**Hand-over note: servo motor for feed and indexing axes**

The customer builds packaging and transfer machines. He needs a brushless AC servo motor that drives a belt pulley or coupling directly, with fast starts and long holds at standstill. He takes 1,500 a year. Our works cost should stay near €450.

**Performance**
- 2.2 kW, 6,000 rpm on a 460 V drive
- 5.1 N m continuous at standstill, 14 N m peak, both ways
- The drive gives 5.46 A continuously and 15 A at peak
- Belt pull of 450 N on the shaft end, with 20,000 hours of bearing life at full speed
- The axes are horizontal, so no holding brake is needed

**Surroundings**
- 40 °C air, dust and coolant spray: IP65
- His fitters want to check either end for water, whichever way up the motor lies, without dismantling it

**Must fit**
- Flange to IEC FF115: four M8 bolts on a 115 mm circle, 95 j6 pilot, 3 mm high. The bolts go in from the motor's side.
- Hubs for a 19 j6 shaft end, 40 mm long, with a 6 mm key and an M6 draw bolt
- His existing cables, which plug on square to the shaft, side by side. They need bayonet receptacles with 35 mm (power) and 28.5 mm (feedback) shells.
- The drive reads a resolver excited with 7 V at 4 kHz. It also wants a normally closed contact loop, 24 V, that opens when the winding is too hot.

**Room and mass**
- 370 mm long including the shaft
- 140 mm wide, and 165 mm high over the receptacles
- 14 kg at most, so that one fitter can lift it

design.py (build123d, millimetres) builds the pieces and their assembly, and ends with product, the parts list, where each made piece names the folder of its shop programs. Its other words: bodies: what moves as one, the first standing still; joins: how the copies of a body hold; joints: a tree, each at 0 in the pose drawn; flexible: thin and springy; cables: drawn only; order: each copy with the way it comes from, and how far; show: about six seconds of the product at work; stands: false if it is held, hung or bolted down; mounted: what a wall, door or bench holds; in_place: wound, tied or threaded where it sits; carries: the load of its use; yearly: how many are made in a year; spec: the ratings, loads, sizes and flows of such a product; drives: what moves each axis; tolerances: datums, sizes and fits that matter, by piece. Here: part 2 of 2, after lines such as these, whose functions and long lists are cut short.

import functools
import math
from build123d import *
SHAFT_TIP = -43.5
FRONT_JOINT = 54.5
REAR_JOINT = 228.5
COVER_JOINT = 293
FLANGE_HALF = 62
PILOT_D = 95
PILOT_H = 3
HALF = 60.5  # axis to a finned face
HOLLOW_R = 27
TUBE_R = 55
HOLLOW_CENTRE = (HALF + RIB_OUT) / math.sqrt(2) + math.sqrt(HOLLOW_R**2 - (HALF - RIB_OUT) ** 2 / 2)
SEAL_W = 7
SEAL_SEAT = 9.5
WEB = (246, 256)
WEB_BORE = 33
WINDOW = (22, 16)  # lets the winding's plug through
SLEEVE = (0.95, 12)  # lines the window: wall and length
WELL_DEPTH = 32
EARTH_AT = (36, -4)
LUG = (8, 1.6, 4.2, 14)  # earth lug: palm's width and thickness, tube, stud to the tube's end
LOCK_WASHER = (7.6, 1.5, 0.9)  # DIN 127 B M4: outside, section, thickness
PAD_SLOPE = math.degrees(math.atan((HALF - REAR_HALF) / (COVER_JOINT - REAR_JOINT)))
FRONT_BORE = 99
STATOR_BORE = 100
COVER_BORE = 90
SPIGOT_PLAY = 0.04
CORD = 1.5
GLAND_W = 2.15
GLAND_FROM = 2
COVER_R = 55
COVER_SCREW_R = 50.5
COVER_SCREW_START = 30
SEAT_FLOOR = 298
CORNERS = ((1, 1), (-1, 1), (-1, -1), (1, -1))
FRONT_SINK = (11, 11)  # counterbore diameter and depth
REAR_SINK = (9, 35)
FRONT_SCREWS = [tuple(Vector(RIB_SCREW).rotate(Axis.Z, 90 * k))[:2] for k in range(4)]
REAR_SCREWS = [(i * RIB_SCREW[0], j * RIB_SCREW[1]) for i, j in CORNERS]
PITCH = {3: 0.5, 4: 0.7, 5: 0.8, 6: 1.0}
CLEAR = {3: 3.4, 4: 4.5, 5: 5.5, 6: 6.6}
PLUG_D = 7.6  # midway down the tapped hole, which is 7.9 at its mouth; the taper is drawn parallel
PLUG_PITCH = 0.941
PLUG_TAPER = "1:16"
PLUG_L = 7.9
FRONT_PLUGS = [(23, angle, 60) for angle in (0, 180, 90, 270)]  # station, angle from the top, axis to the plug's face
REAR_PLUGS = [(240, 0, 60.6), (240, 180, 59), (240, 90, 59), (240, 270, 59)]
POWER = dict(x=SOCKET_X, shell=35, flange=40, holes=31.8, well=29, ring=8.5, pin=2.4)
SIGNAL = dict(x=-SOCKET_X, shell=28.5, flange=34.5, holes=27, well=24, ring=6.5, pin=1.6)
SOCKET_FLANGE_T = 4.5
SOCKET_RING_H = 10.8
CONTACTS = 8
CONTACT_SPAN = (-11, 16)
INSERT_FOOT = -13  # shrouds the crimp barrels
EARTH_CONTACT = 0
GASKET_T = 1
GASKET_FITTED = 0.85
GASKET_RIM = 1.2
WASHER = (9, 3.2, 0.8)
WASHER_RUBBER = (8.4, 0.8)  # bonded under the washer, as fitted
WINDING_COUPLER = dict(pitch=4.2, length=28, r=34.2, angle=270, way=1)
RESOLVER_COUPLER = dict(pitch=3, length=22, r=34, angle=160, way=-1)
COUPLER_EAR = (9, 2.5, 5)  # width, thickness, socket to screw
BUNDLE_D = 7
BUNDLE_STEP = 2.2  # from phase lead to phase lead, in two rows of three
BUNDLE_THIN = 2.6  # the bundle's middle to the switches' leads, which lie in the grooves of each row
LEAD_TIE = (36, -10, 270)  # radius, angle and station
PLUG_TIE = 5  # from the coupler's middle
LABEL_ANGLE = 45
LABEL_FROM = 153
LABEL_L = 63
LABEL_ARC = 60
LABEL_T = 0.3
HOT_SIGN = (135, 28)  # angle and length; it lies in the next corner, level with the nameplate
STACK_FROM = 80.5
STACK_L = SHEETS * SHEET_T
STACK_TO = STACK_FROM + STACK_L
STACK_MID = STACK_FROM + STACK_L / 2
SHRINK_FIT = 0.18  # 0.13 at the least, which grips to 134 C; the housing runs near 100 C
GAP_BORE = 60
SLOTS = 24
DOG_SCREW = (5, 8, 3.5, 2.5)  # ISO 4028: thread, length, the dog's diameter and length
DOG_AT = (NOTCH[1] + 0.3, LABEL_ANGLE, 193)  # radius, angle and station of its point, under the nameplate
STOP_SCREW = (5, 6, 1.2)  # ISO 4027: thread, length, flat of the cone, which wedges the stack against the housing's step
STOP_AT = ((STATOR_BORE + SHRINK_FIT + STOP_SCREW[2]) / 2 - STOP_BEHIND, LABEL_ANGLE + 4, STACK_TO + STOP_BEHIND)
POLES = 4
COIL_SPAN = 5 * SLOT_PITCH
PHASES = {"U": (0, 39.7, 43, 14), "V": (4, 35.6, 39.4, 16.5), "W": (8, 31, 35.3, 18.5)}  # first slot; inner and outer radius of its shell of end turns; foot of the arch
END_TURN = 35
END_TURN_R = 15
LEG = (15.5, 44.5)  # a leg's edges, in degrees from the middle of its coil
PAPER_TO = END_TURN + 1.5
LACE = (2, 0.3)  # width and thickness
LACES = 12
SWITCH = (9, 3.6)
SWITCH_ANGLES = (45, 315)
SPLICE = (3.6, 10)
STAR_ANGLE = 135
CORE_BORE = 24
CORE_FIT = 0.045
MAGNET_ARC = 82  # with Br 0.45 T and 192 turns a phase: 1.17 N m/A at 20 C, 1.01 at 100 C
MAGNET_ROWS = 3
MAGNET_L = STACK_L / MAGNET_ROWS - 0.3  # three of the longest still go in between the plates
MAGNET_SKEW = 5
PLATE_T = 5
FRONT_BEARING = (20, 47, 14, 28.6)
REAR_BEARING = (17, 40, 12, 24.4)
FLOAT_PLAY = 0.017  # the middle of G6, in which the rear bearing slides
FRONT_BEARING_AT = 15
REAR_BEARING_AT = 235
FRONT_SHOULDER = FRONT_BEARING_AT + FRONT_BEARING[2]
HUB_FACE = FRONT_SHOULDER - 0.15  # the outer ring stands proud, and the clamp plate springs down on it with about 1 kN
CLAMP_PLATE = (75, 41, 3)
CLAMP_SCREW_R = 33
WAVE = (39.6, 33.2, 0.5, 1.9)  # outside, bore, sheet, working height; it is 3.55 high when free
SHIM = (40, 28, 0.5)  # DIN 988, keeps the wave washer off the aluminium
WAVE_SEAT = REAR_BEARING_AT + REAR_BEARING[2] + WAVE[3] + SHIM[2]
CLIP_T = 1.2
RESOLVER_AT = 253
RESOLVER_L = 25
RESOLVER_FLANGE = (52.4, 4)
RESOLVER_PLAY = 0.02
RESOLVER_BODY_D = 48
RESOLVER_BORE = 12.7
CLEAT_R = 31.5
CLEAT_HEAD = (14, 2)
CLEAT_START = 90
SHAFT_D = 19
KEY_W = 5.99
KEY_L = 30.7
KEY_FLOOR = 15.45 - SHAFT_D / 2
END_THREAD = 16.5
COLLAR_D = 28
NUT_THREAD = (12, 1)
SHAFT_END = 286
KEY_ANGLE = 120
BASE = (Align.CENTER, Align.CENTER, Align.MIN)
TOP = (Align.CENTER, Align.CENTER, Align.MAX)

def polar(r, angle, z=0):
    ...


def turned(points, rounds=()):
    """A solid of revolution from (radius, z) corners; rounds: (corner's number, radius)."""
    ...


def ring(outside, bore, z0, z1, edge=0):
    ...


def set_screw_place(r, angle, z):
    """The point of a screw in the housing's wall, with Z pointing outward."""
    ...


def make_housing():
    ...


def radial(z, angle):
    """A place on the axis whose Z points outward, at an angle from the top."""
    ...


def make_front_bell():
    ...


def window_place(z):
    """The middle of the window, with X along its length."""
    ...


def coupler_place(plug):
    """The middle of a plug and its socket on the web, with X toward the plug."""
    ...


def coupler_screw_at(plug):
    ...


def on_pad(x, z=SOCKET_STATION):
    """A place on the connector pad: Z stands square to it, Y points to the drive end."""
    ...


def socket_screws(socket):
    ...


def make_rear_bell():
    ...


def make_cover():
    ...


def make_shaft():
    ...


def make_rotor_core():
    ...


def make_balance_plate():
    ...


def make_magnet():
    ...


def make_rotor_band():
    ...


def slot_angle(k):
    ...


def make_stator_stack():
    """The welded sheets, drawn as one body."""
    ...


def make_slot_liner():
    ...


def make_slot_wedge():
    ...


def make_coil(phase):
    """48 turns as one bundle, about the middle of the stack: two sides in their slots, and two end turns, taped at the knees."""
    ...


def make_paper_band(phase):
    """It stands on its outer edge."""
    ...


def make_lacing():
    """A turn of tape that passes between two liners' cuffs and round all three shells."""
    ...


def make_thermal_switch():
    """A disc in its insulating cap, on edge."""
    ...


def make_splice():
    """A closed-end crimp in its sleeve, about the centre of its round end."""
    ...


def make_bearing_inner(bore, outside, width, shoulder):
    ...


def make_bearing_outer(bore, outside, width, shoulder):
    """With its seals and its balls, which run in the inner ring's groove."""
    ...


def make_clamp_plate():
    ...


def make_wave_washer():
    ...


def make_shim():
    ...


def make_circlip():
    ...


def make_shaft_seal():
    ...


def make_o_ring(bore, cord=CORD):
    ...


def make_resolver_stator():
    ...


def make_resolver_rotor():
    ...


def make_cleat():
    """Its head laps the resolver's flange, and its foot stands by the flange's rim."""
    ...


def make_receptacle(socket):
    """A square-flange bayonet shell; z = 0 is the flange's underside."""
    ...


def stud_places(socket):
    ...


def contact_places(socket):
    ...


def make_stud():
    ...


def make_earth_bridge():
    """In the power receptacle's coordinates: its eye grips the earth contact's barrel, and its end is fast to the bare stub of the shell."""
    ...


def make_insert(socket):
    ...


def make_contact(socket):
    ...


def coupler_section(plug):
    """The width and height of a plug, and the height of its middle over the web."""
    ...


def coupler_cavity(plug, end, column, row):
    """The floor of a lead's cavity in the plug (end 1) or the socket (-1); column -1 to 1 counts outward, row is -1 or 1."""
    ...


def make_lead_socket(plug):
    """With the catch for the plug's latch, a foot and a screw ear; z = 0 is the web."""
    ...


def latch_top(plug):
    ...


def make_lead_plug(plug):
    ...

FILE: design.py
def make_lead_lacing():
    """One cord: a tie round the ten leads, a run along them, and a tie round the winding's plug and the five leads on its latch."""
    (wide, high, middle), top = coupler_section(WINDING_COUPLER), latch_top(WINDING_COUPLER)
    leads, plug, over = Location(polar(*LEAD_TIE), LEAD_TIE[1]), coupler_place(WINDING_COUPLER), BUNDLE_D / 2 + LACE[1]
    with BuildSketch() as round_leads:
        Circle(BUNDLE_D / 2)
    with BuildSketch() as round_plug:
        with Locations((0, middle)):
            Rectangle(wide, high)
        with Locations((0, top)):
            Circle(BUNDLE_D / 2)
        make_hull()
    with BuildPart() as lacing:
        for place, held in ((leads * Plane.XZ.location, round_leads), (plug * Plane.YZ.offset(PLUG_TIE).location, round_plug)):
            with BuildSketch(Plane(place)):
                add(held.sketch)
                offset(amount=LACE[1])
                add(held.sketch, mode=Mode.SUBTRACT)
            extrude(amount=LACE[0] / 2, both=True)
        with BuildLine() as run:
            on_latch = Line(*[(plug * Pos(x, 0, top + over)).position for x in (PLUG_TIE, WINDING_COUPLER["length"] / 2)])
            Spline(on_latch @ 1, (leads * Pos(0, 0, over)).position, tangents=(on_latch % 1, polar(1, LEAD_TIE[1] + 90)))
        with BuildSketch(Plane(plug * Plane.YZ.offset(PLUG_TIE).location)), Locations((0, top + over)):
            Rectangle(*LACE)
        sweep(path=run.line)
    return lacing.part


def make_gasket(socket):
    with BuildPart() as gasket:
        with BuildSketch():
            RectangleRounded(socket["flange"] + 2 * GASKET_RIM, socket["flange"] + 2 * GASKET_RIM, 0.5)
            Circle(socket["well"] / 2, mode=Mode.SUBTRACT)
            with Locations(*socket_screws(socket)):
                Circle(CLEAR[3] / 2, mode=Mode.SUBTRACT)
        extrude(amount=GASKET_T)
    return gasket.part


def make_nameplate(length=LABEL_L):
    """Curved about the Z axis like a hollow corner, its middle on -X."""
    with BuildPart() as plate:
        with BuildSketch(Plane.XZ.rotated((0, 0, 180 - LABEL_ARC / 2))):
            with Locations((HOLLOW_R - LABEL_T, 0)):
                Rectangle(LABEL_T, length, align=Align.MIN)
        revolve(axis=Axis.Z, revolution_arc=LABEL_ARC)
    return plate.part


def make_plug():
    with BuildPart() as plug:
        Cylinder(PLUG_D / 2, PLUG_L, align=TOP)
        chamfer(plug.edges().filter_by(GeomType.CIRCLE), 0.5)
        with BuildSketch():
            RegularPolygon(3.97 / 2, 6, major_radius=False, rotation=30)
        extrude(amount=-4, mode=Mode.SUBTRACT)
    return plug.part


def shank(size, length):
    return turned([(0, 0), (size / 2, 0), (size / 2, 0.12 * size - length), (0.38 * size, -length), (0, -length)])


def make_cap_screw(size, length):
    """ISO 4762"""
    head, key = {4: (7, 3), 5: (8.5, 4), 6: (10, 5)}[size]
    with BuildPart() as screw:
        Cylinder(head / 2, size, align=BASE)
        chamfer(screw.edges().sort_by(Axis.Z)[-1], size / 12)
        with BuildSketch(Plane.XY.offset(size)):
            RegularPolygon(key / 2, 6, major_radius=False)
        extrude(amount=-0.55 * size, mode=Mode.SUBTRACT)
        add(shank(size, length))
    return screw.part


def make_pan_screw(size, length):
    """ISO 7045"""
    head, high = {3: (5.6, 2.4), 4: (8, 3.1), 5: (9.5, 3.7)}[size]
    with BuildPart() as screw:
        with BuildSketch(Plane.XZ):
            with BuildLine():
                Polyline((0.3 * head, high), (0, high), (0, 0), (head / 2, 0), (head / 2, 0.45 * high))
                RadiusArc((head / 2, 0.45 * high), (0.3 * head, high), -0.36 * head)
            make_face()
        revolve(axis=Axis.Z)
        for plane in (Plane.XZ, Plane.YZ):
            with BuildSketch(plane):
                Polygon((-0.27 * head, high), (-0.08 * head, 0.3 * high), (0.08 * head, 0.3 * high), (0.27 * head, high), align=None)
            extrude(amount=0.1 * size, both=True, mode=Mode.SUBTRACT)
        add(shank(size, length))
    return screw.part


def make_washer():
    with BuildPart() as washer:
        add(ring(WASHER_RUBBER[0], WASHER[1], 0, WASHER_RUBBER[1]))
        add(ring(WASHER[0], WASHER[1], WASHER_RUBBER[1], WASHER_RUBBER[1] + WASHER[2]))
    return washer.part


def make_lock_washer():
    outside, section, thick = LOCK_WASHER
    with BuildPart() as washer:
        add(ring(outside, outside - 2 * section, 0, thick))
        with Locations(Location((outside / 2, 0, thick / 2), (30, 0, 0))):
            Box(outside / 2, 0.3, 4 * thick, mode=Mode.SUBTRACT)
    return washer.part


def set_screw(size, length, point):
    """Standing on its point, which is given by (radius, z) corners."""
    with BuildPart() as screw:
        add(turned([(0, 0), *point, (size / 2, length - 0.4), (size / 2 - 0.4, length), (0, length)]))
        with BuildSketch(Plane.XY.offset(length)):
            RegularPolygon(size / 4, 6, major_radius=False)
        extrude(amount=-0.4 * length, mode=Mode.SUBTRACT)
    return screw.part


def make_dog_screw():
    """ISO 4028"""
    size, length, dog, reach = DOG_SCREW
    return set_screw(size, length, [(dog / 2 - 0.3, 0), (dog / 2, 0.3), (dog / 2, reach), (size / 2, reach)])


def make_stop_screw():
    """ISO 4027"""
    size, length, flat = STOP_SCREW
    return set_screw(size, length, [(flat / 2, 0), (size / 2, (size - flat) / 2)])


def make_lead_sleeve():
    """A round sleeve, pressed to the window's shape."""
    with BuildPart() as sleeve:
        with BuildSketch():
            SlotOverall(*[size - 0.1 for size in WINDOW])
            SlotOverall(*[size - 0.1 - 2 * SLEEVE[0] for size in WINDOW], mode=Mode.SUBTRACT)
        extrude(amount=-SLEEVE[1])
    return sleeve.part


def make_nut():
    """ISO 4035 M12 x 1"""
    with BuildPart() as nut:
        with BuildSketch():
            RegularPolygon(9, 6, major_radius=False)
        extrude(amount=6)
        add(turned([(6, 0), (9, 0), (10.5, 1.1), (10.5, 4.9), (9, 6), (6, 6)]), mode=Mode.INTERSECT)
    return nut.part


def make_earth_lug():
    wide, thick, tube, reach = LUG
    with BuildPart() as lug:
        with BuildSketch():
            Circle(wide / 2)
            Rectangle(wide / 2 + 0.1, wide, align=(Align.MIN, Align.CENTER))
            Circle(4.3 / 2, mode=Mode.SUBTRACT)
        extrude(amount=thick)
        with BuildSketch(Plane.YZ.offset(wide / 2)), Locations((0, thick / 2)):
            RectangleRounded(wide, thick, 0.2 * thick)
        with BuildSketch(Plane.YZ.offset(reach / 2)), Locations((0, tube / 2)):
            RectangleRounded(tube, tube, tube / 2 - 0.02)
        loft()
        with BuildSketch(Plane.YZ.offset(reach / 2)), Locations((0, tube / 2)):
            Circle(tube / 2)
            Circle(tube / 2 - thick / 2, mode=Mode.SUBTRACT)
        extrude(amount=reach / 2)
    return lug.part


MOTOR = Plane((0, 0, FLANGE_HALF), x_dir=(0, 0, -1), z_dir=(1, 0, 0)).location
ROTOR = MOTOR * Rot(0, 0, KEY_ANGLE)
LACE_ANGLES = [k * 360 / LACES for k in range(LACES)]
END_TURN_FACE = STACK_TO + END_TURN
STACK_ENDS = [Location((0, 0, STACK_FROM), (180, 0, 0)), Pos(0, 0, STACK_TO)]


def shell_r(phase):
    return (PHASES[phase][1] + PHASES[phase][2]) / 2


def in_gap(angle, d):
    """Where a round piece lies between the rounded ends of two coils of V."""
    side = END_TURN_R + shell_r("V") * math.sin(math.radians(180 / POLES - LEG[1]))
    return Location(polar(shell_r("V") - 0.1, angle, END_TURN_FACE - END_TURN_R + math.sqrt((END_TURN_R + d / 2) ** 2 - side**2)), angle)


def at(z, angle=0, r=0, frame=MOTOR):
    return frame * Rot(0, 0, angle) * Pos(r, 0, z)


def socket_place(socket):
    return on_pad(socket["x"]) * Pos(0, 0, GASKET_FITTED)


def coil_angle(phase, k):
    return slot_angle(PHASES[phase][0]) + COIL_SPAN / 2 + k * 360 / POLES


if __name__ == "__main__":
    liner, wedge, magnet, plate = make_slot_liner(), make_slot_wedge(), make_magnet(), make_balance_plate()
    coils = {phase: make_coil(phase) for phase in PHASES}
    lace, switch, cleat, plug, stud, washer = make_lacing(), make_thermal_switch(), make_cleat(), make_plug(), make_stud(), make_washer()
    inner_paper, outer_paper, end_sleeve = make_paper_band("W"), make_paper_band("V"), make_paper_band("U")
    band_places = [MOTOR * end * Location((0, 0, PAPER_TO), (180, 0, 0)) for end in STACK_ENDS]
    front_screw, rear_screw, inner_screw = make_cap_screw(6, 55), make_cap_screw(5, 40), make_cap_screw(4, 12)
    cover_screw, socket_screw = make_pan_screw(5, 16), make_pan_screw(3, 12)
    power_pin, signal_pin = make_contact(POWER), make_contact(SIGNAL)
    power, signal = MOTOR * socket_place(POWER), MOTOR * socket_place(SIGNAL)
    socket_fixings = [MOTOR * socket_place(s) * Pos(x, y, SOCKET_FLANGE_T) for s in (POWER, SIGNAL) for x, y in socket_screws(s)]
    cleats = [at(RESOLVER_AT + RESOLVER_FLANGE[1], CLEAT_START + 120 * k, CLEAT_R) for k in range(3)]
    gland = GLAND_FROM + GLAND_W / 2
    plug_places = [radial(z, angle) * Pos(0, 0, top) for z, angle, top in FRONT_PLUGS + REAR_PLUGS]
    assembly = Compound(children=[
        MOTOR * make_housing(),  # Housing-1
        MOTOR * make_front_bell(),  # Front bell-1
        MOTOR * make_rear_bell(),  # Rear bell-1
        MOTOR * make_cover(),  # Rear cover-1
        at(LABEL_FROM, LABEL_ANGLE, HOLLOW_CENTRE) * make_nameplate(),  # Nameplate-1
        at(LABEL_FROM, HOT_SIGN[0], HOLLOW_CENTRE) * make_nameplate(HOT_SIGN[1]),  # Hot surface sign-1
        at(STACK_FROM) * make_stator_stack(),  # Stator stack-1
        *[at(STACK_FROM, slot_angle(k)) * liner for k in range(SLOTS)],  # Slot liner
        *[at(STACK_FROM, slot_angle(k)) * wedge for k in range(SLOTS)],  # Slot wedge
        *[at(STACK_MID, coil_angle("U", k)) * coils["U"] for k in range(POLES)],  # Stator coil U
        *[at(STACK_MID, coil_angle("V", k)) * coils["V"] for k in range(POLES)],  # Stator coil V
        *[at(STACK_MID, coil_angle("W", k)) * coils["W"] for k in range(POLES)],  # Stator coil W
        *[place * inner_paper for place in band_places],  # Inner phase paper
        *[place * outer_paper for place in band_places],  # Outer phase paper
        *[place * end_sleeve for place in band_places],  # End turn sleeve
        *[MOTOR * Rot(0, 0, a) * end * lace for end in STACK_ENDS for a in LACE_ANGLES],  # Lacing cord
        *[MOTOR * in_gap(a, SWITCH[0]) * switch for a in SWITCH_ANGLES],  # Thermal switch
        MOTOR * in_gap(STAR_ANGLE, SPLICE[0]) * make_splice(),  # Star point splice-1
        ROTOR * make_shaft(),  # Shaft-1
        at(STACK_FROM, frame=ROTOR) * make_rotor_core(),  # Rotor core-1
        *[at(z, frame=ROTOR) * plate for z in (STACK_FROM - PLATE_T, STACK_TO)],  # Balance plate
        *[at(STACK_FROM + (row + 0.5) * STACK_L / MAGNET_ROWS - MAGNET_L / 2, k * 360 / POLES + row * MAGNET_SKEW, frame=ROTOR) * magnet for row in range(MAGNET_ROWS) for k in range(POLES)],  # Rotor magnet
        at(STACK_FROM, frame=ROTOR) * make_rotor_band(),  # Rotor band-1
        at(FRONT_BEARING_AT) * make_bearing_inner(*FRONT_BEARING),  # Front bearing inner ring-1
        at(FRONT_BEARING_AT) * make_bearing_outer(*FRONT_BEARING),  # Front bearing outer ring-1
        at(REAR_BEARING_AT) * make_bearing_inner(*REAR_BEARING),  # Rear bearing inner ring-1
        at(REAR_BEARING_AT) * make_bearing_outer(*REAR_BEARING),  # Rear bearing outer ring-1
        at(FRONT_BEARING_AT - CLIP_T) * make_circlip(),  # Shaft circlip-1
        at(FRONT_SHOULDER) * make_clamp_plate(),  # Bearing clamp plate-1
        at(WAVE_SEAT - SHIM[2] - WAVE[3]) * make_wave_washer(),  # Wave washer-1
        at(WAVE_SEAT - SHIM[2]) * make_shim(),  # Shim ring-1
        at(SEAL_SEAT - SEAL_W) * make_shaft_seal(),  # Shaft seal-1
        at(FRONT_JOINT + gland) * make_o_ring(FRONT_BORE - 2 * CORD),  # Front O-ring-1
        at(REAR_JOINT - gland) * make_o_ring(STATOR_BORE - 2 * CORD),  # Rear O-ring-1
        at(COVER_JOINT - gland) * make_o_ring(COVER_BORE - 2 * CORD),  # Cover O-ring-1
        at(RESOLVER_AT) * make_resolver_stator(),  # Resolver stator-1
        at(RESOLVER_AT) * make_resolver_rotor(),  # Resolver rotor-1
        at(RESOLVER_AT + RESOLVER_L) * make_nut(),  # Resolver nut, thread lock-1
        *[place * cleat for place in cleats],  # Resolver cleat
        MOTOR * Location((*EARTH_AT, WEB[1]), 90) * make_earth_lug(),  # Earth lug-1
        MOTOR * Pos(*EARTH_AT, WEB[1] + LUG[1]) * make_lock_washer(),  # Earth lock washer-1
        MOTOR * window_place(WEB[1] + 1) * make_lead_sleeve(),  # Lead sleeve-1
        MOTOR * coupler_place(WINDING_COUPLER) * make_lead_socket(WINDING_COUPLER),  # Winding socket-1
        MOTOR * coupler_place(WINDING_COUPLER) * make_lead_plug(WINDING_COUPLER),  # Winding plug-1
        MOTOR * coupler_place(RESOLVER_COUPLER) * make_lead_socket(RESOLVER_COUPLER),  # Resolver socket-1
        MOTOR * coupler_place(RESOLVER_COUPLER) * make_lead_plug(RESOLVER_COUPLER),  # Resolver plug-1
        MOTOR * make_lead_lacing(),  # Lead lacing-1
        power * make_receptacle(POWER),  # Power receptacle-1
        power * make_insert(POWER),  # Power insert-1
        power * make_earth_bridge(),  # Power earth bridge-1
        *[power * Pos(p) * power_pin for p in contact_places(POWER)],  # Power contact
        *[power * place * stud for place in stud_places(POWER)],  # Power bayonet stud
        power * Pos(0, 0, SOCKET_RING_H) * make_o_ring(POWER["shell"] - 1, 1.8),  # Power O-ring-1
        MOTOR * on_pad(POWER["x"]) * make_gasket(POWER),  # Power gasket-1
        signal * make_receptacle(SIGNAL),  # Feedback receptacle-1
        signal * make_insert(SIGNAL),  # Feedback insert-1
        *[signal * Pos(p) * signal_pin for p in contact_places(SIGNAL)],  # Feedback contact
        *[signal * place * stud for place in stud_places(SIGNAL)],  # Feedback bayonet stud
        signal * Pos(0, 0, SOCKET_RING_H) * make_o_ring(SIGNAL["shell"] - 1, 1.8),  # Feedback O-ring-1
        MOTOR * on_pad(SIGNAL["x"]) * make_gasket(SIGNAL),  # Feedback gasket-1
        *[place * washer for place in socket_fixings],  # Receptacle washer
        *[place * Pos(0, 0, WASHER_RUBBER[1] + WASHER[2]) * socket_screw for place in socket_fixings],  # Receptacle screw, thread lock
        *[MOTOR * Location((x, y, FRONT_SINK[1]), (180, 0, 0)) * front_screw for x, y in FRONT_SCREWS],  # Front bell screw
        *[MOTOR * Pos(x, y, COVER_JOINT - REAR_SINK[1]) * rear_screw for x, y in REAR_SCREWS],  # Rear bell screw
        *[at(SEAT_FLOOR, COVER_SCREW_START + 120 * k, COVER_SCREW_R) * cover_screw for k in range(3)],  # Cover screw
        *[at(FRONT_SHOULDER + CLAMP_PLATE[2], 45 + 90 * k, CLAMP_SCREW_R) * inner_screw for k in range(4)],  # Clamp plate screw, thread lock
        *[place * Pos(0, 0, CLEAT_HEAD[1]) * inner_screw for place in cleats],  # Cleat screw, thread lock
        MOTOR * Pos(*EARTH_AT, WEB[1] + LUG[1] + LOCK_WASHER[2]) * inner_screw,  # Earth screw-1
        *[MOTOR * Pos(coupler_screw_at(p)) * Pos(0, 0, COUPLER_EAR[1]) * inner_screw for p in (WINDING_COUPLER, RESOLVER_COUPLER)],  # Socket screw, thread lock
        MOTOR * set_screw_place(*DOG_AT) * make_dog_screw(),  # Stator screw, thread lock-1
        MOTOR * set_screw_place(*STOP_AT) * make_stop_screw(),  # Stator stop screw, thread lock-1
        *[MOTOR * place * plug for place in plug_places],  # Inspection plug
    ])


def copies(name, count, first=1):
    return [f"{name}-{k}" for k in range(first, first + count)]


def lead(d, colour, *way):
    """A wire on the frame through (point, heading) pairs, given in the pieces' coordinates."""
    turn = Location((0, 0, 0), MOTOR.orientation)
    return {"d": d, "finish": f"{colour} plastic",
            "through": [["frame", [round(v, 2) for v in (MOTOR * Pos(p)).position], [round(v, 3) for v in (turn * Pos(Vector(h).normalized())).position]] for p, h in way]}


def tail(socket, k):
    """A lead from a contact's crimp barrel to the foot of the insert."""
    return [((socket_place(socket) * Pos(contact_places(socket)[k]) * Pos(0, 0, z)).position, (0, -1, 0)) for z in (CONTACT_SPAN[0], INSERT_FOOT)]


def round_about(r, angle, z, way=1):
    return polar(r, angle, z), polar(way, angle + 90)


def from_shell(phase, angle, down=0.3):
    """A lead that leaves an arch."""
    return polar(shell_r(phase), angle, END_TURN_FACE - down), UP


def through_window(r, angle):
    return [(polar(r, angle, z), UP) for z in WEB]


def from_switch(k, side, toward):
    """One of a switch's two leads, which rises over the lacing and bends level, toward an angle."""
    return bend((in_gap(SWITCH_ANGLES[k], SWITCH[0]) * Pos(0, side * 1.5, SWITCH[0] / 2 - 0.5)).position, UP, polar(4.2, SWITCH_ANGLES[k] + toward), 90)


def backward(way):
    return [(point, -heading) for point, heading in way[::-1]]


def bend(start, ahead, across, angle=180):
    """Points along an arc that leaves start along ahead; across reaches from there to its centre."""
    ahead, r = Vector(ahead), across.length
    return [(start + across * (1 - math.cos(a)) + ahead * r * math.sin(a), ahead * math.cos(a) + across / r * math.sin(a)) for a in map(math.radians, range(0, angle + 1, 45))]


def star_lead(phase, angle, colour, offset):
    """From the last coil of a phase over the papers' edges and down into the splice."""
    start, end = from_shell(phase, angle, 3), (in_gap(STAR_ANGLE, SPLICE[0]) * Pos(*offset, SPLICE[1] - SPLICE[0] / 2)).position
    top = Vector(start[0].X, start[0].Y, end.Z)
    return lead(1.3, colour, start, *bend(top, UP, (end - top) / 2))


def coil_link(phase, k):
    """The wire from coil k of a phase to the next, which it enters the other way round."""
    gap = coil_angle(phase, k) + 180 / POLES
    return lead(1.1, "#b5652b", *[round_about(shell_r(phase), gap + side * 3, END_TURN_FACE - END_TURN_R + 3) for side in (-1, 1)])


def on_coupler(plug, point, heading):
    place = coupler_place(plug)
    return (place * Pos(point)).position, (place * Pos(heading)).position - place.position


def into_plug(plug, column, row):
    floor = coupler_cavity(plug, 1, column, row)
    return [on_coupler(plug, floor + (x, 0, 0), (-1, 0, 0)) for x in (2, 0)]


def into_socket(plug, column, row, level):
    """A receptacle's lead passes over plug and socket at level, and loops back into the socket."""
    floor = coupler_cavity(plug, -1, column, row)
    top = Vector(floor.X - 2, floor.Y, level - WEB[1])
    way = [(Vector(0, top.Y, top.Z), (-1, 0, 0)), *bend(top, (-1, 0, 0), Vector(0, 0, (floor.Z - top.Z) / 2)), (floor, (1, 0, 0))]
    return [on_coupler(plug, *point) for point in way]


def in_bundle(column, row, side):
    """How far a lead lies outward of a tied bundle's middle, and behind it; side: 1 for the receptacle's leads, -1 for the winding's."""
    return (column * BUNDLE_STEP, side * BUNDLE_STEP / 2) if row > 0 else ((column + 0.5) * BUNDLE_STEP, side * BUNDLE_THIN)


def through_tie(column, row, side):
    (r, angle, z), (out, behind) = LEAD_TIE, in_bundle(column, row, side)
    return round_about(r + out, angle, z + behind, -1)


def winding_lead(d, colour, start, angle, column, row):
    """From the end turns through the window, and clockwise round the resolver, through the tie, to the plug."""
    r, z = LEAD_R + column * LEAD_STEP, WEB[1] + coupler_cavity(WINDING_COUPLER, 1, column, row).Z
    turn = angle - math.degrees((z - WEB[1]) / r)
    return lead(d, colour, *start, *through_window(r, angle), round_about(r, turn, z, -1), through_tie(column, row, -1), *into_plug(WINDING_COUPLER, column, row))


def power_lead(d, colour, contact, station, column, row):
    """From the power receptacle, whose well it leaves at station, through both ties to the winding's socket; untied, it can be plugged outside the bell."""
    level = RESOLVER_AT + RESOLVER_L + (3.8 if row > 0 else 6.2)
    start = tail(POWER, contact)
    out_of_well = (start[-1][0].X, HALF - WELL_DEPTH, station), (0, -1, 0)
    out, behind = in_bundle(column, row, 1)
    on_latch = [on_coupler(WINDING_COUPLER, (x, -out, latch_top(WINDING_COUPLER) + behind), (-1, 0, 0)) for x in (WINDING_COUPLER["length"] / 2, PLUG_TIE - LACE[0] / 2)]
    return lead(d, colour, *start, out_of_well, through_tie(column, row, 1), *on_latch, *into_socket(WINDING_COUPLER, column, row, level)[1:])


def resolver_leads(colour, contact, column, row):
    """From the resolver to its plug, with a bow that lets its stator be turned for setting; and from the feedback receptacle to the socket."""
    angle, z = 104 - 7 * column, WEB[1] + coupler_cavity(RESOLVER_COUPLER, 1, column, row).Z
    return [lead(1.1, colour, (polar(RESOLVER_BODY_D / 2, angle, z), polar(1, angle)), round_about(33.5 + 3 * column, 123, z), *into_plug(RESOLVER_COUPLER, column, row)),
            lead(1.1, colour, *tail(SIGNAL, contact), *into_socket(RESOLVER_COUPLER, column, row, RESOLVER_AT + RESOLVER_L - 1 - row))]


LEAD_R, LEAD_STEP = 37, 4  # the middle lane of the winding's leads, and from lane to lane
OVER_LACING = STACK_TO + PAPER_TO + 2.5
UP = (0, 0, 1)
FRONT, BACK = [-1, 0, 0], [1, 0, 0]
TO_PAD = [math.sin(math.radians(PAD_SLOPE)), math.cos(math.radians(PAD_SLOPE)), 0]
MAGNETS = copies("Rotor magnet", POLES * MAGNET_ROWS)
COILS = {phase: copies(f"Stator coil {phase}", POLES) for phase in PHASES}
LACINGS = copies("Lacing cord", 2 * LACES)
BURIED = ["Thermal switch-1", "Thermal switch-2", "Star point splice-1"]
RECEPTACLES = {"Power": "bayonet receptacle, square flange, shell 35, 8 crimp contacts, earth contact bonded to the shell, 600 V 23 A, IP67", "Feedback": "bayonet receptacle, square flange, shell 28.5, 8 crimp contacts, 250 V 13 A, IP67"}
RESOLVER = "frameless brushless resolver, size 21, two-speed, bore 12.7, 7 V 4 kHz"
WIRE = {"bought": "enamelled copper winding wire 1.06 mm, class H, 48 turns wound in place, taped and varnished, 460 V", "material": "copper", "finish": "copper"}
CORD_TAPE = {"bought": "glass lacing cord, flat 2 x 0.3, class H", "material": "glass fibre cord", "finish": "#e6dcc0 fabric", "flexible": True}
ARAMID = "calendered aramid paper, class H, 220 C"
PAPER = {"material": "card", "grade": ARAMID, "finish": "#e8dfc4 card"}  # all insulation is ordered in this grade of aramid paper, which is cut and creased like card
PAINT = "#2b2c2c paint"


def on_axis(z):
    return [z, 0, FLANGE_HALF]


def outward(angle, frame=MOTOR):
    return [round(v, 4) for v in at(0, angle, 1, frame).position - at(0).position]


def coil_at(phase, angle):
    return min(zip(COILS[phase], range(POLES)), key=lambda c: abs((coil_angle(phase, c[1]) - angle + 180) % 360 - 180))[0]


def slots_of(phase, k):
    """The numbers of the two liners and wedges of a coil."""
    return [(PHASES[phase][0] + k * SLOTS // POLES + side) % SLOTS + 1 for side in (0, 5)]


def winding_steps(phase, band):
    """The inserter draws a phase's coils in together with their wedges; then a band of paper is laid on each end."""
    return [{"put": [f"Slot wedge-{n}" for k in range(POLES) for n in slots_of(phase, k)], "from": BACK, "travel": 178}, {"put": COILS[phase], "in_place": "wound"},
            *[{"put": [paper], "from": way, "travel": 30} for paper, way in zip(copies(band, 2), (FRONT, BACK))]]


def thread(d, pitch, start, end, male=False):
    return {"male": male, "d": d, "pitch": pitch, "from": [0, 0, start], "to": [0, 0, end]}


def receptacle_pieces(name, grams, contact_grams):
    unit = {"bought": RECEPTACLES[name]}
    return {f"{name} receptacle": {**unit, "material": "zinc", "finish": "#1d1e21 paint", "grams": grams},
            f"{name} insert": {**unit, "material": "PBT-GF30 V0", "finish": "black plastic", "grams": grams / 6},
            f"{name} contact": {**unit, "material": "brass", "finish": "gold", "grams": contact_grams},
            f"{name} bayonet stud": {**unit, "material": "stainless steel", "finish": "stainless steel", "grams": 0.06}}

def receptacle_steps(name, *more):
    """The receptacle comes wired to its socket, which drops through the well ahead of it."""
    unit = [f"{name} receptacle-1", f"{name} insert-1", *copies(f"{name} contact", CONTACTS), *copies(f"{name} bayonet stud", 4), *more]
    return [{"put": [f"{name} gasket-1"], "from": TO_PAD, "travel": 20}, {"put": unit, "from": TO_PAD, "travel": 30}, {"put": [f"{name} O-ring-1"], "from": TO_PAD, "travel": 25}]


def coupler_pieces(name, plug, rating, grams):
    kind, body = f"wire to wire, 6 crimp contacts, pitch {plug['pitch']}, keyed, {rating}, 150 C", {"material": "PBT-GF30 V0", "finish": "#e9e4d4 plastic"}
    return {f"{name} socket": {"bought": f"connector socket with screw ear, {kind}", **body, "grams": grams},
            f"{name} plug": {"bought": f"connector plug with latch, {kind}", **body, "grams": grams / 2}}


def coupler_group(name, plug):
    """Plugged together in the open, on the slack of their leads."""
    return {"group": f"{name.lower()} plugs", "steps": [{"put": [f"{name} socket-1"]}, {"put": [f"{name} plug-1"], "from": outward(plug["angle"] + 90 * plug["way"]), "travel": 15}]}


def placed_face(r, z, band):
    """The tolerance of a plane face from datum A."""
    return {"at": [r, 0, z], "place": band}


product = {
    "name": "AC servo motor, 2.2 kW, brushless, with resolver",
    "yearly": 1500,
    "pieces": {
        "Housing": {"folder": "housing", "material": "aluminium 6063-T6", "finish": PAINT},
        "Front bell": {"folder": "front_bell", "material": "aluminium A356", "finish": PAINT},
        "Rear bell": {"folder": "rear_bell", "material": "aluminium A356", "finish": PAINT},
        "Rear cover": {"folder": "rear_cover", "material": "aluminium A356", "finish": PAINT},
        "Nameplate": {"folder": "nameplate", "material": "aluminium 1050-H14", "finish": "aluminium"},
        "Hot surface sign": {"bought": "warning sign, hot surface, 28 x 28 x 0.3, printed aluminium, self-adhesive, 150 C", "material": "aluminium 1050-H14", "finish": "#f4b400 paint", "grams": 0.6},
        "Stator stack": {"folder": "stator_stack", "material": "electrical steel M400-50A", "finish": "grey steel"},  # stamped sheets, joined by four laser seams along the grooves in the stack's back
        "Slot liner": {"folder": "slot_liner", **PAPER},
        "Slot wedge": {"folder": "slot_wedge", **PAPER},
        "Inner phase paper": {"folder": "inner_phase_paper", **PAPER},
        "Outer phase paper": {"folder": "outer_phase_paper", **PAPER},
        "End turn sleeve": {"folder": "end_turn_sleeve", **PAPER},
        "Stator coil U": {**WIRE, "grams": 164},
        "Stator coil V": {**WIRE, "grams": 163},
        "Stator coil W": {**WIRE, "grams": 161},
        "Lacing cord": {**CORD_TAPE, "grams": 0.1},  # one cord runs from turn to turn, drawn as separate loops
        "Thermal switch": {"bought": "bimetal thermal cut-out, disc 9 x 3.6 in a 2 kV cap, normally closed, opens at 155 C, 1 A 115 V", "material": "steel", "finish": "white plastic", "grams": 1},
        "Star point splice": {"bought": "closed-end crimp splice 3 x 1 mm2, 600 V 20 A, in a glass sleeve", "material": "copper", "finish": "#e6dcc0 plastic", "grams": 0.5},
        "Shaft": {"folder": "shaft", "material": "steel C45", "finish": "bright steel",
                  "threads": [thread(6, PITCH[6], SHAFT_TIP, SHAFT_TIP + END_THREAD), thread(*NUT_THREAD, SHAFT_END - 7, SHAFT_END, True)]},
        "Rotor core": {"folder": "rotor_core", "material": "steel C45", "finish": "bright steel"},
        "Balance plate": {"folder": "balance_plate", "material": "brass C360", "finish": "brass"},
        "Rotor magnet": {"bought": "ferrite arc magnet, Br 0.45 T, HcJ 370 kA/m, R29 x R21 x 40.4, 82 degrees", "material": "ferrite", "finish": "#3a3a3d ceramic", "grams": 56.2},
        "Rotor band": {"bought": "resin-impregnated glass banding tape, class H, wound in place and cured", "material": "glass fibre and resin", "finish": "#c9b77a plastic", "grams": 21},
        "Front bearing inner ring": {"bought": "BEARING 6204"},
        "Front bearing outer ring": {"bought": "BEARING 6204"},
        "Rear bearing inner ring": {"bought": "BEARING 6203"},
        "Rear bearing outer ring": {"bought": "BEARING 6203"},
        "Shaft circlip": {"bought": "shaft circlip DIN 471 20 x 1.2, groove 19 x 1.3", "material": "spring steel", "finish": "blackened spring steel", "grams": 1.308, "flexible": True},
        "Bearing clamp plate": {"folder": "clamp_plate", "material": "mild steel S235", "finish": "zinc steel"},
        "Wave washer": {"bought": "wave spring washer for bearing 6203, 39.6 x 33.2 x 0.5, 70 N", "material": "spring steel", "finish": "bright steel", "grams": 1.436, "flexible": True},
        "Shim ring": {"bought": "shim ring DIN 988 28 x 40 x 0.5", "material": "steel", "finish": "bright steel", "grams": 2.5},
        "Shaft seal": {"bought": "rotary shaft seal 20 x 35 x 7, type AS, FKM", "material": "rubber FKM", "finish": "black rubber", "grams": 10},
        "Front O-ring": {"bought": "ORING 96x1.5", "material": "rubber FKM"},
        "Rear O-ring": {"bought": "ORING 97x1.5", "material": "rubber FKM"},
        "Cover O-ring": {"bought": "ORING 87x1.5", "material": "rubber FKM"},
        "Resolver stator": {"bought": RESOLVER, "material": "steel", "finish": "stainless steel", "grams": 170},
        "Resolver rotor": {"bought": RESOLVER, "material": "steel", "finish": "grey steel", "grams": 110},
        "Resolver nut, thread lock": {"bought": "ISO4035 M12x1"},
        "Resolver cleat": {"folder": "resolver_cleat", "material": "stainless steel 303", "finish": "stainless steel"},
        "Earth lug": {"bought": "bare ring terminal 2.5 mm2, M4", "material": "copper, tinned", "finish": "tin", "grams": 1.2},
        "Earth lock washer": {"bought": "spring lock washer M4, DIN 127 B, 4.1 x 7.6 x 0.9", "material": "zinc steel", "finish": "zinc steel", "grams": 0.186},
        "Lead sleeve": {"bought": "silicone sleeving, bore 18, class H, cut to 12", "material": "silicone", "finish": "#9a5f4b rubber", "grams": 0.8},
        **coupler_pieces("Winding", WINDING_COUPLER, "600 V 20 A", 6),
        **coupler_pieces("Resolver", RESOLVER_COUPLER, "250 V 5 A", 3),
        "Lead lacing": {**CORD_TAPE, "grams": 0.1},  # its knots are left out
        **receptacle_pieces("Power", 60, 1.1),
        "Power earth bridge": {"bought": RECEPTACLES["Power"], "material": "brass", "finish": "tin", "grams": 0.2},
        **receptacle_pieces("Feedback", 45, 0.5),
        "Power O-ring": {"bought": "ORING 34x1.8", "material": "silicone", "finish": "#9a5f4b rubber"},
        "Feedback O-ring": {"bought": "ORING 27.5x1.8", "material": "silicone", "finish": "#9a5f4b rubber"},
        "Power gasket": {"folder": "power_gasket", "material": "rubber NBR", "finish": "black rubber"},
        "Feedback gasket": {"folder": "feedback_gasket", "material": "rubber NBR", "finish": "black rubber"},
        "Receptacle washer": {"bought": "sealing washer M3, 9 x 0.8, zinc steel with bonded nitrile", "material": "mild steel", "finish": PAINT, "grams": 0.4},
        "Receptacle screw, thread lock": {"bought": "ISO7045 M3x12", "finish": PAINT},
        "Front bell screw": {"bought": "ISO4762 M6x55", "finish": "blackened steel"},
        "Rear bell screw": {"bought": "ISO4762 M5x40", "finish": "blackened steel"},
        "Cover screw": {"bought": "ISO7045 M5x16", "finish": PAINT},
        "Clamp plate screw, thread lock": {"bought": "ISO4762 M4x12"},
        "Cleat screw, thread lock": {"bought": "ISO4762 M4x12"},
        "Earth screw": {"bought": "ISO4762 M4x12"},
        "Socket screw, thread lock": {"bought": "ISO4762 M4x12"},
        "Stator screw, thread lock": {"bought": "set screw with dog point ISO 4028 M5 x 8", "material": "steel", "finish": "blackened steel", "grams": 0.9,
                                      "threads": [thread(DOG_SCREW[0], PITCH[DOG_SCREW[0]], DOG_SCREW[1], DOG_SCREW[3], True)]},
        "Stator stop screw, thread lock": {"bought": "set screw with cone point ISO 4027 M5 x 6", "material": "steel", "finish": "blackened steel", "grams": 0.6,
                                           "threads": [thread(STOP_SCREW[0], PITCH[STOP_SCREW[0]], STOP_SCREW[1], (STOP_SCREW[0] - STOP_SCREW[2]) / 2, True)]},
        "Inspection plug": {"bought": "hexagon socket pipe plug 1/16-27 NPT, coated with thread sealant", "material": "steel", "finish": PAINT, "grams": 2.3,
                            "threads": [{**thread(PLUG_D, PLUG_PITCH, 0, -PLUG_L, True), "taper": PLUG_TAPER}]},
    },
    "bodies": {
        "frame": ["Housing-1"],
        "rotor": ["Shaft-1", "Rotor core-1", *copies("Balance plate", 2), *MAGNETS, "Rotor band-1", "Front bearing inner ring-1", "Rear bearing inner ring-1",
                  "Shaft circlip-1", "Resolver rotor-1", "Resolver nut, thread lock-1"],
    },
    "joins": [
        ["Stator stack-1", "Housing-1", "press"],  # the housing is shrunk on at 200 C
        ["Rotor core-1", "Shaft-1", "press"],  # shrunk on at 300 C
        *[[plate, "Shaft-1", "press"] for plate in copies("Balance plate", 2)],
        *[[magnet, "Rotor core-1", "glue"] for magnet in MAGNETS],
        *[["Rotor band-1", magnet, "glue"] for magnet in MAGNETS],
        *[["Rotor band-1", plate, "glue"] for plate in copies("Balance plate", 2)],
        ["Front bearing inner ring-1", "Shaft-1", "press"],
        ["Rear bearing inner ring-1", "Shaft-1", "press"],
        ["Shaft circlip-1", "Shaft-1", "snap"],
        ["Shaft seal-1", "Front bell-1", "press"],
        ["Nameplate-1", "Housing-1", "glue"],
        ["Hot surface sign-1", "Housing-1", "glue"],
        ["Lead sleeve-1", "Rear bell-1", "glue"],
        *[[f"{name} plug-1", f"{name} socket-1", "snap"] for name in ("Winding", "Resolver")],
        ["Lead lacing-1", "Winding plug-1", "tie"],
        *[[f"{piece}-{n}", COILS[phase][k], "glue"] for piece in ("Slot liner", "Slot wedge") for phase in PHASES for k in range(POLES) for n in slots_of(phase, k)],
        *[[liner, "Stator stack-1", "glue"] for liner in copies("Slot liner", SLOTS)],
        *[[paper, coil, "glue"] for band, phases in (("Inner phase paper", "WV"), ("Outer phase paper", "VU"), ("End turn sleeve", "U"))
          for paper in copies(band, 2) for phase in phases for coil in COILS[phase]],
        *[[lace, coil_at("W", a), "tie"] for lace, a in zip(LACINGS, 2 * LACE_ANGLES)],
        *[[piece, "Inner phase paper-2", "glue"] for piece in BURIED],
        *[[switch, "Outer phase paper-2", "glue"] for switch in copies("Thermal switch", 2)],
    ],
    "joints": [{"name": "shaft", "type": "hinge", "on": "frame", "moves": "rotor", "at": on_axis(FRONT_BEARING_AT + FRONT_BEARING[2] / 2), "axis": BACK}],
    "drives": [{"joint": "shaft", "by": ["Stator coil U-1", "Rotor core-1"], "rated": 5.1, "peak": 14, "speed": 36000, "brake": False}],
    # Supply: the drive, its contactor and the stop button stand in a cabinet, and the leads end at the two receptacles.
    # Power receptacle: phases U, V, W from the drive, 460 V, 5.46 A lasting and 15 A at peak, in 1 mm2 PTFE wire through the winding's plug to the coils;
    #   earth to the shell and, in 2.5 mm2 PTFE wire, to its own screw; the loop of the two thermal switches, 24 V 1 A, through the same plug, to the drive's enable input;
    #   two contacts stay free for a brake.
    # Feedback receptacle, through the resolver's plug: A and B excite the resolver, 7 V 4 kHz 50 mA; D and E (sine), H and G (cosine) go to the drive's resolver input.
    # Each phase runs from its contact through its four coils in series to the star point.
    "cables": [
        power_lead(2, "black", 7, 273, 1, 1),
        power_lead(2, "red", 6, 273, 0, 1),
        power_lead(2, "blue", 5, 273, -1, 1),
        winding_lead(2, "black", [from_shell("U", 48)], 48, 1, 1),
        winding_lead(2, "red", [from_shell("V", 56, 3)], 56, 0, 1),
        winding_lead(2, "blue", [from_shell("W", 52)], 52, -1, 1),
        *[coil_link(phase, k) for phase, links in (("U", (1, 2, 3)), ("V", (1, 2, 3)), ("W", (0, 1, 2))) for k in links],
        star_lead("U", 123, "black", (0.7, -0.4)),
        star_lead("V", 154, "red", (0, 0.8)),
        star_lead("W", 123, "blue", (-0.7, -0.4)),
        lead(2.5, "green", *tail(POWER, EARTH_CONTACT), ((34.2, 26, 260), (0.1, -1, -0.2)), *[((EARTH_AT[0], EARTH_AT[1] + y, WEB[1] + LUG[2] / 2), (0, -1, 0)) for y in (LUG[3], LUG[3] / 2)]),
        power_lead(1.3, "white", 4, 278, 0, -1),
        winding_lead(1.3, "white", from_switch(0, 1, 0)[:1], 46, 0, -1),
        lead(1.3, "white", *from_switch(0, -1, -90), round_about(LEAD_R, 0, OVER_LACING, -1), *backward(from_switch(1, 1, 90))),
        winding_lead(1.3, "white", [*from_switch(1, -1, 140), *[round_about(LEAD_R - LEAD_STEP, a, OVER_LACING) for a in (-15, 34)]], 42.5, -1, -1),
        power_lead(1.3, "white", 3, 275.5, -1, -1),
        *[wire for way in (("red", 0, -1, 1), ("white", 1, 0, 1), ("yellow", 3, 1, 1), ("blue", 4, 1, -1), ("black", 7, -1, -1), ("orange", 6, 0, -1)) for wire in resolver_leads(*way)],
    ],
    "order": [
        {"group": "stator", "steps": [
            {"put": ["Stator stack-1"]},
            {"put": copies("Slot liner", SLOTS), "from": BACK, "travel": 133},
            *winding_steps("U", "Outer phase paper"),
            *winding_steps("V", "Inner phase paper"),
            *winding_steps("W", "End turn sleeve"),
            {"put": BURIED, "from": BACK, "travel": 15},
            {"put": LACINGS, "in_place": "tied"}]},
        {"group": "front end", "steps": [
            {"put": ["Front bell-1"]},
            {"put": ["Front bearing inner ring-1", "Front bearing outer ring-1"], "from": BACK, "travel": 50},
            {"put": ["Bearing clamp plate-1"], "from": BACK, "travel": 40},
            {"put": copies("Clamp plate screw, thread lock", 4), "from": BACK, "travel": 50},
            {"put": ["Front O-ring-1"], "from": BACK, "travel": 15}]},
        {"group": "rotor", "steps": [
            {"put": ["Shaft-1"]},
            *[{"put": [piece], "from": BACK, "travel": 218} for piece in ("Balance plate-1", "Rotor core-1", "Balance plate-2")],
            *[{"put": [magnet], "from": outward(MAGNET_ARC / 2 + k % POLES * 360 / POLES + k // POLES * MAGNET_SKEW, ROTOR), "travel": 20} for k, magnet in enumerate(MAGNETS)],
            {"put": ["Rotor band-1"], "in_place": "wound"},  # curing and sizing it, magnetising four poles and balancing have no step of their own
            {"put": ["Rear bearing inner ring-1", "Rear bearing outer ring-1"], "from": BACK, "travel": 60},
            {"put": ["@front end"], "from": FRONT, "travel": 110},  # a tube through the seal's seat presses on the inner ring, and then drives the circlip over a cone
            {"put": ["Shaft circlip-1"], "from": FRONT, "travel": 60}]},
        {"group": "rear end", "steps": [{"put": ["Rear bell-1"]}, {"put": ["Rear O-ring-1"], "from": FRONT, "travel": 15},
                                        *[{"put": [piece], "from": FRONT, "travel": 35} for piece in ("Lead sleeve-1", "Shim ring-1", "Wave washer-1")]]},
        {"group": "cover", "steps": [{"put": ["Rear cover-1"]}, {"put": ["Cover O-ring-1"], "from": FRONT, "travel": 15}]},
        coupler_group("Winding", WINDING_COUPLER),
        coupler_group("Resolver", RESOLVER_COUPLER),
        {"put": ["Housing-1"]},
        {"put": ["Stator screw, thread lock-1"], "from": outward(DOG_AT[1]), "travel": 20},
        {"put": ["@stator"], "from": BACK, "travel": 188},
        {"put": ["Stator stop screw, thread lock-1"], "from": outward(STOP_AT[1]), "travel": 20},
        {"put": ["@rear end"], "from": BACK, "travel": 30},  # the winding's plug passes through the window first
        {"put": copies("Rear bell screw", 4), "from": BACK, "travel": 80},
        {"put": ["@rotor"], "from": FRONT, "travel": 243},
        {"put": copies("Front bell screw", 4), "from": FRONT, "travel": 75},
        {"put": ["Resolver rotor-1", "Resolver stator-1"], "from": BACK, "travel": 45},
        {"put": ["Resolver nut, thread lock-1"], "from": BACK, "travel": 20},
        {"put": copies("Resolver cleat", 3), "from": BACK, "travel": 45},
        {"put": copies("Cleat screw, thread lock", 3), "from": BACK, "travel": 50},
        *receptacle_steps("Power", "Power earth bridge-1"),
        *receptacle_steps("Feedback"),
        *[{"put": [f"Receptacle washer-{k + 1}", f"Receptacle washer-{k + 5}"], "path": [[0, 1.5, 0], [-j * 1.5, 0, -i * 1.5], [0, 25, 0]]} for k, (i, j) in enumerate(CORNERS)],
        {"put": copies("Receptacle screw, thread lock", 8), "from": TO_PAD, "travel": 35},
        *[{"put": [piece], "from": BACK, "travel": 50} for piece in ("Earth lug-1", "Earth lock washer-1", "Earth screw-1")],  # the lug comes through the well on the power receptacle's earth lead
        *[{"put": [pair], "from": BACK, "travel": 45} for pair in ("@winding plugs", "@resolver plugs")],
        {"put": copies("Socket screw, thread lock", 2), "from": BACK, "travel": 50},
        {"put": ["Lead lacing-1"], "in_place": "tied"},
        {"put": ["@cover"], "from": BACK, "travel": 20},
        {"put": copies("Cover screw", 3), "from": BACK, "travel": 25},
        {"put": ["Inspection plug-1", "Inspection plug-5"], "from": [0, 1, 0], "travel": 15},
        {"put": ["Inspection plug-2", "Inspection plug-6"], "from": [0, -1, 0], "travel": 15},
        {"put": ["Inspection plug-3", "Inspection plug-7"], "from": [0, 0, 1], "travel": 15},
        {"put": ["Inspection plug-4", "Inspection plug-8"], "from": [0, 0, -1], "travel": 15},
        {"put": ["Shaft seal-1"], "from": FRONT, "travel": 55},
        {"put": ["Nameplate-1"], "from": outward(LABEL_ANGLE), "travel": 25},
        {"put": ["Hot surface sign-1"], "from": outward(HOT_SIGN[0]), "travel": 25},
    ],
    "show": [{"move": {"shaft": 90}, "seconds": 0.7}, {"move": {"shaft": 180}, "seconds": 0.7}, {"move": {"shaft": 1080}, "seconds": 2.4}, {"move": {"shaft": 0}, "seconds": 2.4}],
    # The faces' bands add up to 0.16 on the wave washer's room, and on the resolver's offset
    "tolerances": {
        "Shaft": {"general": "ISO 2768-mK", "datums": [[COLLAR_D / 2 - 1, 0, FRONT_SHOULDER], [FRONT_BEARING[0] / 2, 0, FRONT_SHOULDER - 5]],
                  "features": [{"at": [SHAFT_D / 2, 0, SHAFT_TIP / 2], "size": [-0.004, 0.009], "position": 0.04, "ra": 0.8},  # j6
                               {"at": [0, KEY_FLOOR + 1, SHAFT_TIP + KEY_L + KEY_W / 2], "size": [-0.02, 0.01]},  # 6 N9
                               {"at": [FRONT_BEARING[0] / 2, 0, FRONT_SHOULDER - 5], "size": "js5", "ra": 0.4},
                               {"at": [REAR_BEARING[0] / 2, 0, REAR_BEARING_AT + 5], "size": "js5", "position": 0.02, "ra": 0.4},
                               {"at": [(CORE_BORE + CORE_FIT) / 2, 0, STACK_MID], "size": "h5"},
                               {"at": [RESOLVER_BORE / 2, 0, RESOLVER_AT + 10], "size": "js5", "position": 0.02},
                               placed_face(REAR_BEARING[0] / 2 + 1, REAR_BEARING_AT, 0.05), placed_face(RESOLVER_BORE / 2 + 0.7, RESOLVER_AT, 0.05)]},
        "Rotor core": {"features": [{"at": [CORE_BORE / 2, 0, STACK_L / 2], "size": "H6"}]},
        "Balance plate": {"features": [{"at": [CORE_BORE / 2, 0, PLATE_T / 2], "size": "H6"}]},
        "Stator stack": {"features": [{"at": [(STATOR_BORE + SHRINK_FIT) / 2, 0, STACK_L / 2], "size": [-0.015, 0.015]},  # blanked in one lapped carbide die
                                      {"at": [GAP_BORE / 2, 0, STACK_L / 2], "size": "H8", "position": 0.05}]},
        "Housing": {"general": "ISO 2768-mK", "datums": [[TUBE_R - 2, 0, REAR_JOINT], [STATOR_BORE / 2, 0, STACK_MID]],
                    "features": [{"at": [STATOR_BORE / 2, 0, STACK_MID], "size": "H7", "ra": 1.6},
                                 {"at": [FRONT_BORE / 2, 0, FRONT_JOINT + 5], "size": "H7", "position": 0.03, "ra": 1.6},
                                 placed_face(TUBE_R - 2, FRONT_JOINT, 0.05)]},
        "Front bell": {"general": "ISO 2768-mK", "datums": [[TUBE_R - 2, 0, FRONT_JOINT], [(FRONT_BORE - SPIGOT_PLAY) / 2, 0, FRONT_JOINT + 1]],
                       "features": [{"at": [(FRONT_BORE - SPIGOT_PLAY) / 2, 0, FRONT_JOINT + 1], "size": "js6"},
                                    {"at": [PILOT_D / 2, 0, -PILOT_H / 2], "size": [-0.009, 0.013], "position": 0.05},  # j6
                                    {"at": [FRONT_BEARING[1] / 2, 0, FRONT_SHOULDER - 5], "size": "H7", "position": 0.03, "ra": 1.6},
                                    placed_face(FRONT_BEARING[1] / 2 - 1, FRONT_BEARING_AT, 0.03), placed_face(FRONT_BEARING[1] / 2 + 2, HUB_FACE, 0.03)]},
        "Rear bell": {"general": "ISO 2768-mK", "datums": [[TUBE_R - 2, 0, REAR_JOINT], [(STATOR_BORE - SPIGOT_PLAY) / 2, 0, REAR_JOINT - 1]],
                      "features": [{"at": [(STATOR_BORE - SPIGOT_PLAY) / 2, 0, REAR_JOINT - 1], "size": "js6"},
                                   {"at": [(REAR_BEARING[1] + FLOAT_PLAY) / 2, 0, REAR_BEARING_AT + 5], "size": "JS6", "position": 0.03, "ra": 0.8},  # 40 G6
                                   {"at": [(RESOLVER_FLANGE[0] + RESOLVER_PLAY) / 2, 0, RESOLVER_AT + 1], "size": "JS7", "position": 0.03},
                                   {"at": [COVER_BORE / 2, 0, COVER_JOINT - 5], "size": "H8", "ra": 1.6},
                                   placed_face(WEB_BORE / 2 + 1, WAVE_SEAT, 0.03), placed_face(RESOLVER_FLANGE[0] / 2 - 2, RESOLVER_AT, 0.03)]},
        "Rear cover": {"general": "ISO 2768-mK", "datums": [[0, COVER_R - 2, COVER_JOINT], [(COVER_BORE - SPIGOT_PLAY) / 2, 0, COVER_JOINT - 1]],
                       "features": [{"at": [(COVER_BORE - SPIGOT_PLAY) / 2, 0, COVER_JOINT - 1], "size": "h8"}]},
    },
    "stands": False,
    "mounted": ["Front bell-1"],
    "carries": [{"on": ["Shaft-1"], "newtons": 450}],  # a belt's pull on the shaft end
    "spec": {"grams": 13200, "size": [345, 145, 124], "volts": 460, "watts": 2200, "rpm": 6000, "ip": 65, "ambient": 40,
             "mates": [["Front bell-1", "PCD 115"], ["Shaft-1", "M6"]], "loads": [{"joint": "shaft", "newton_metres": 14}]},
}
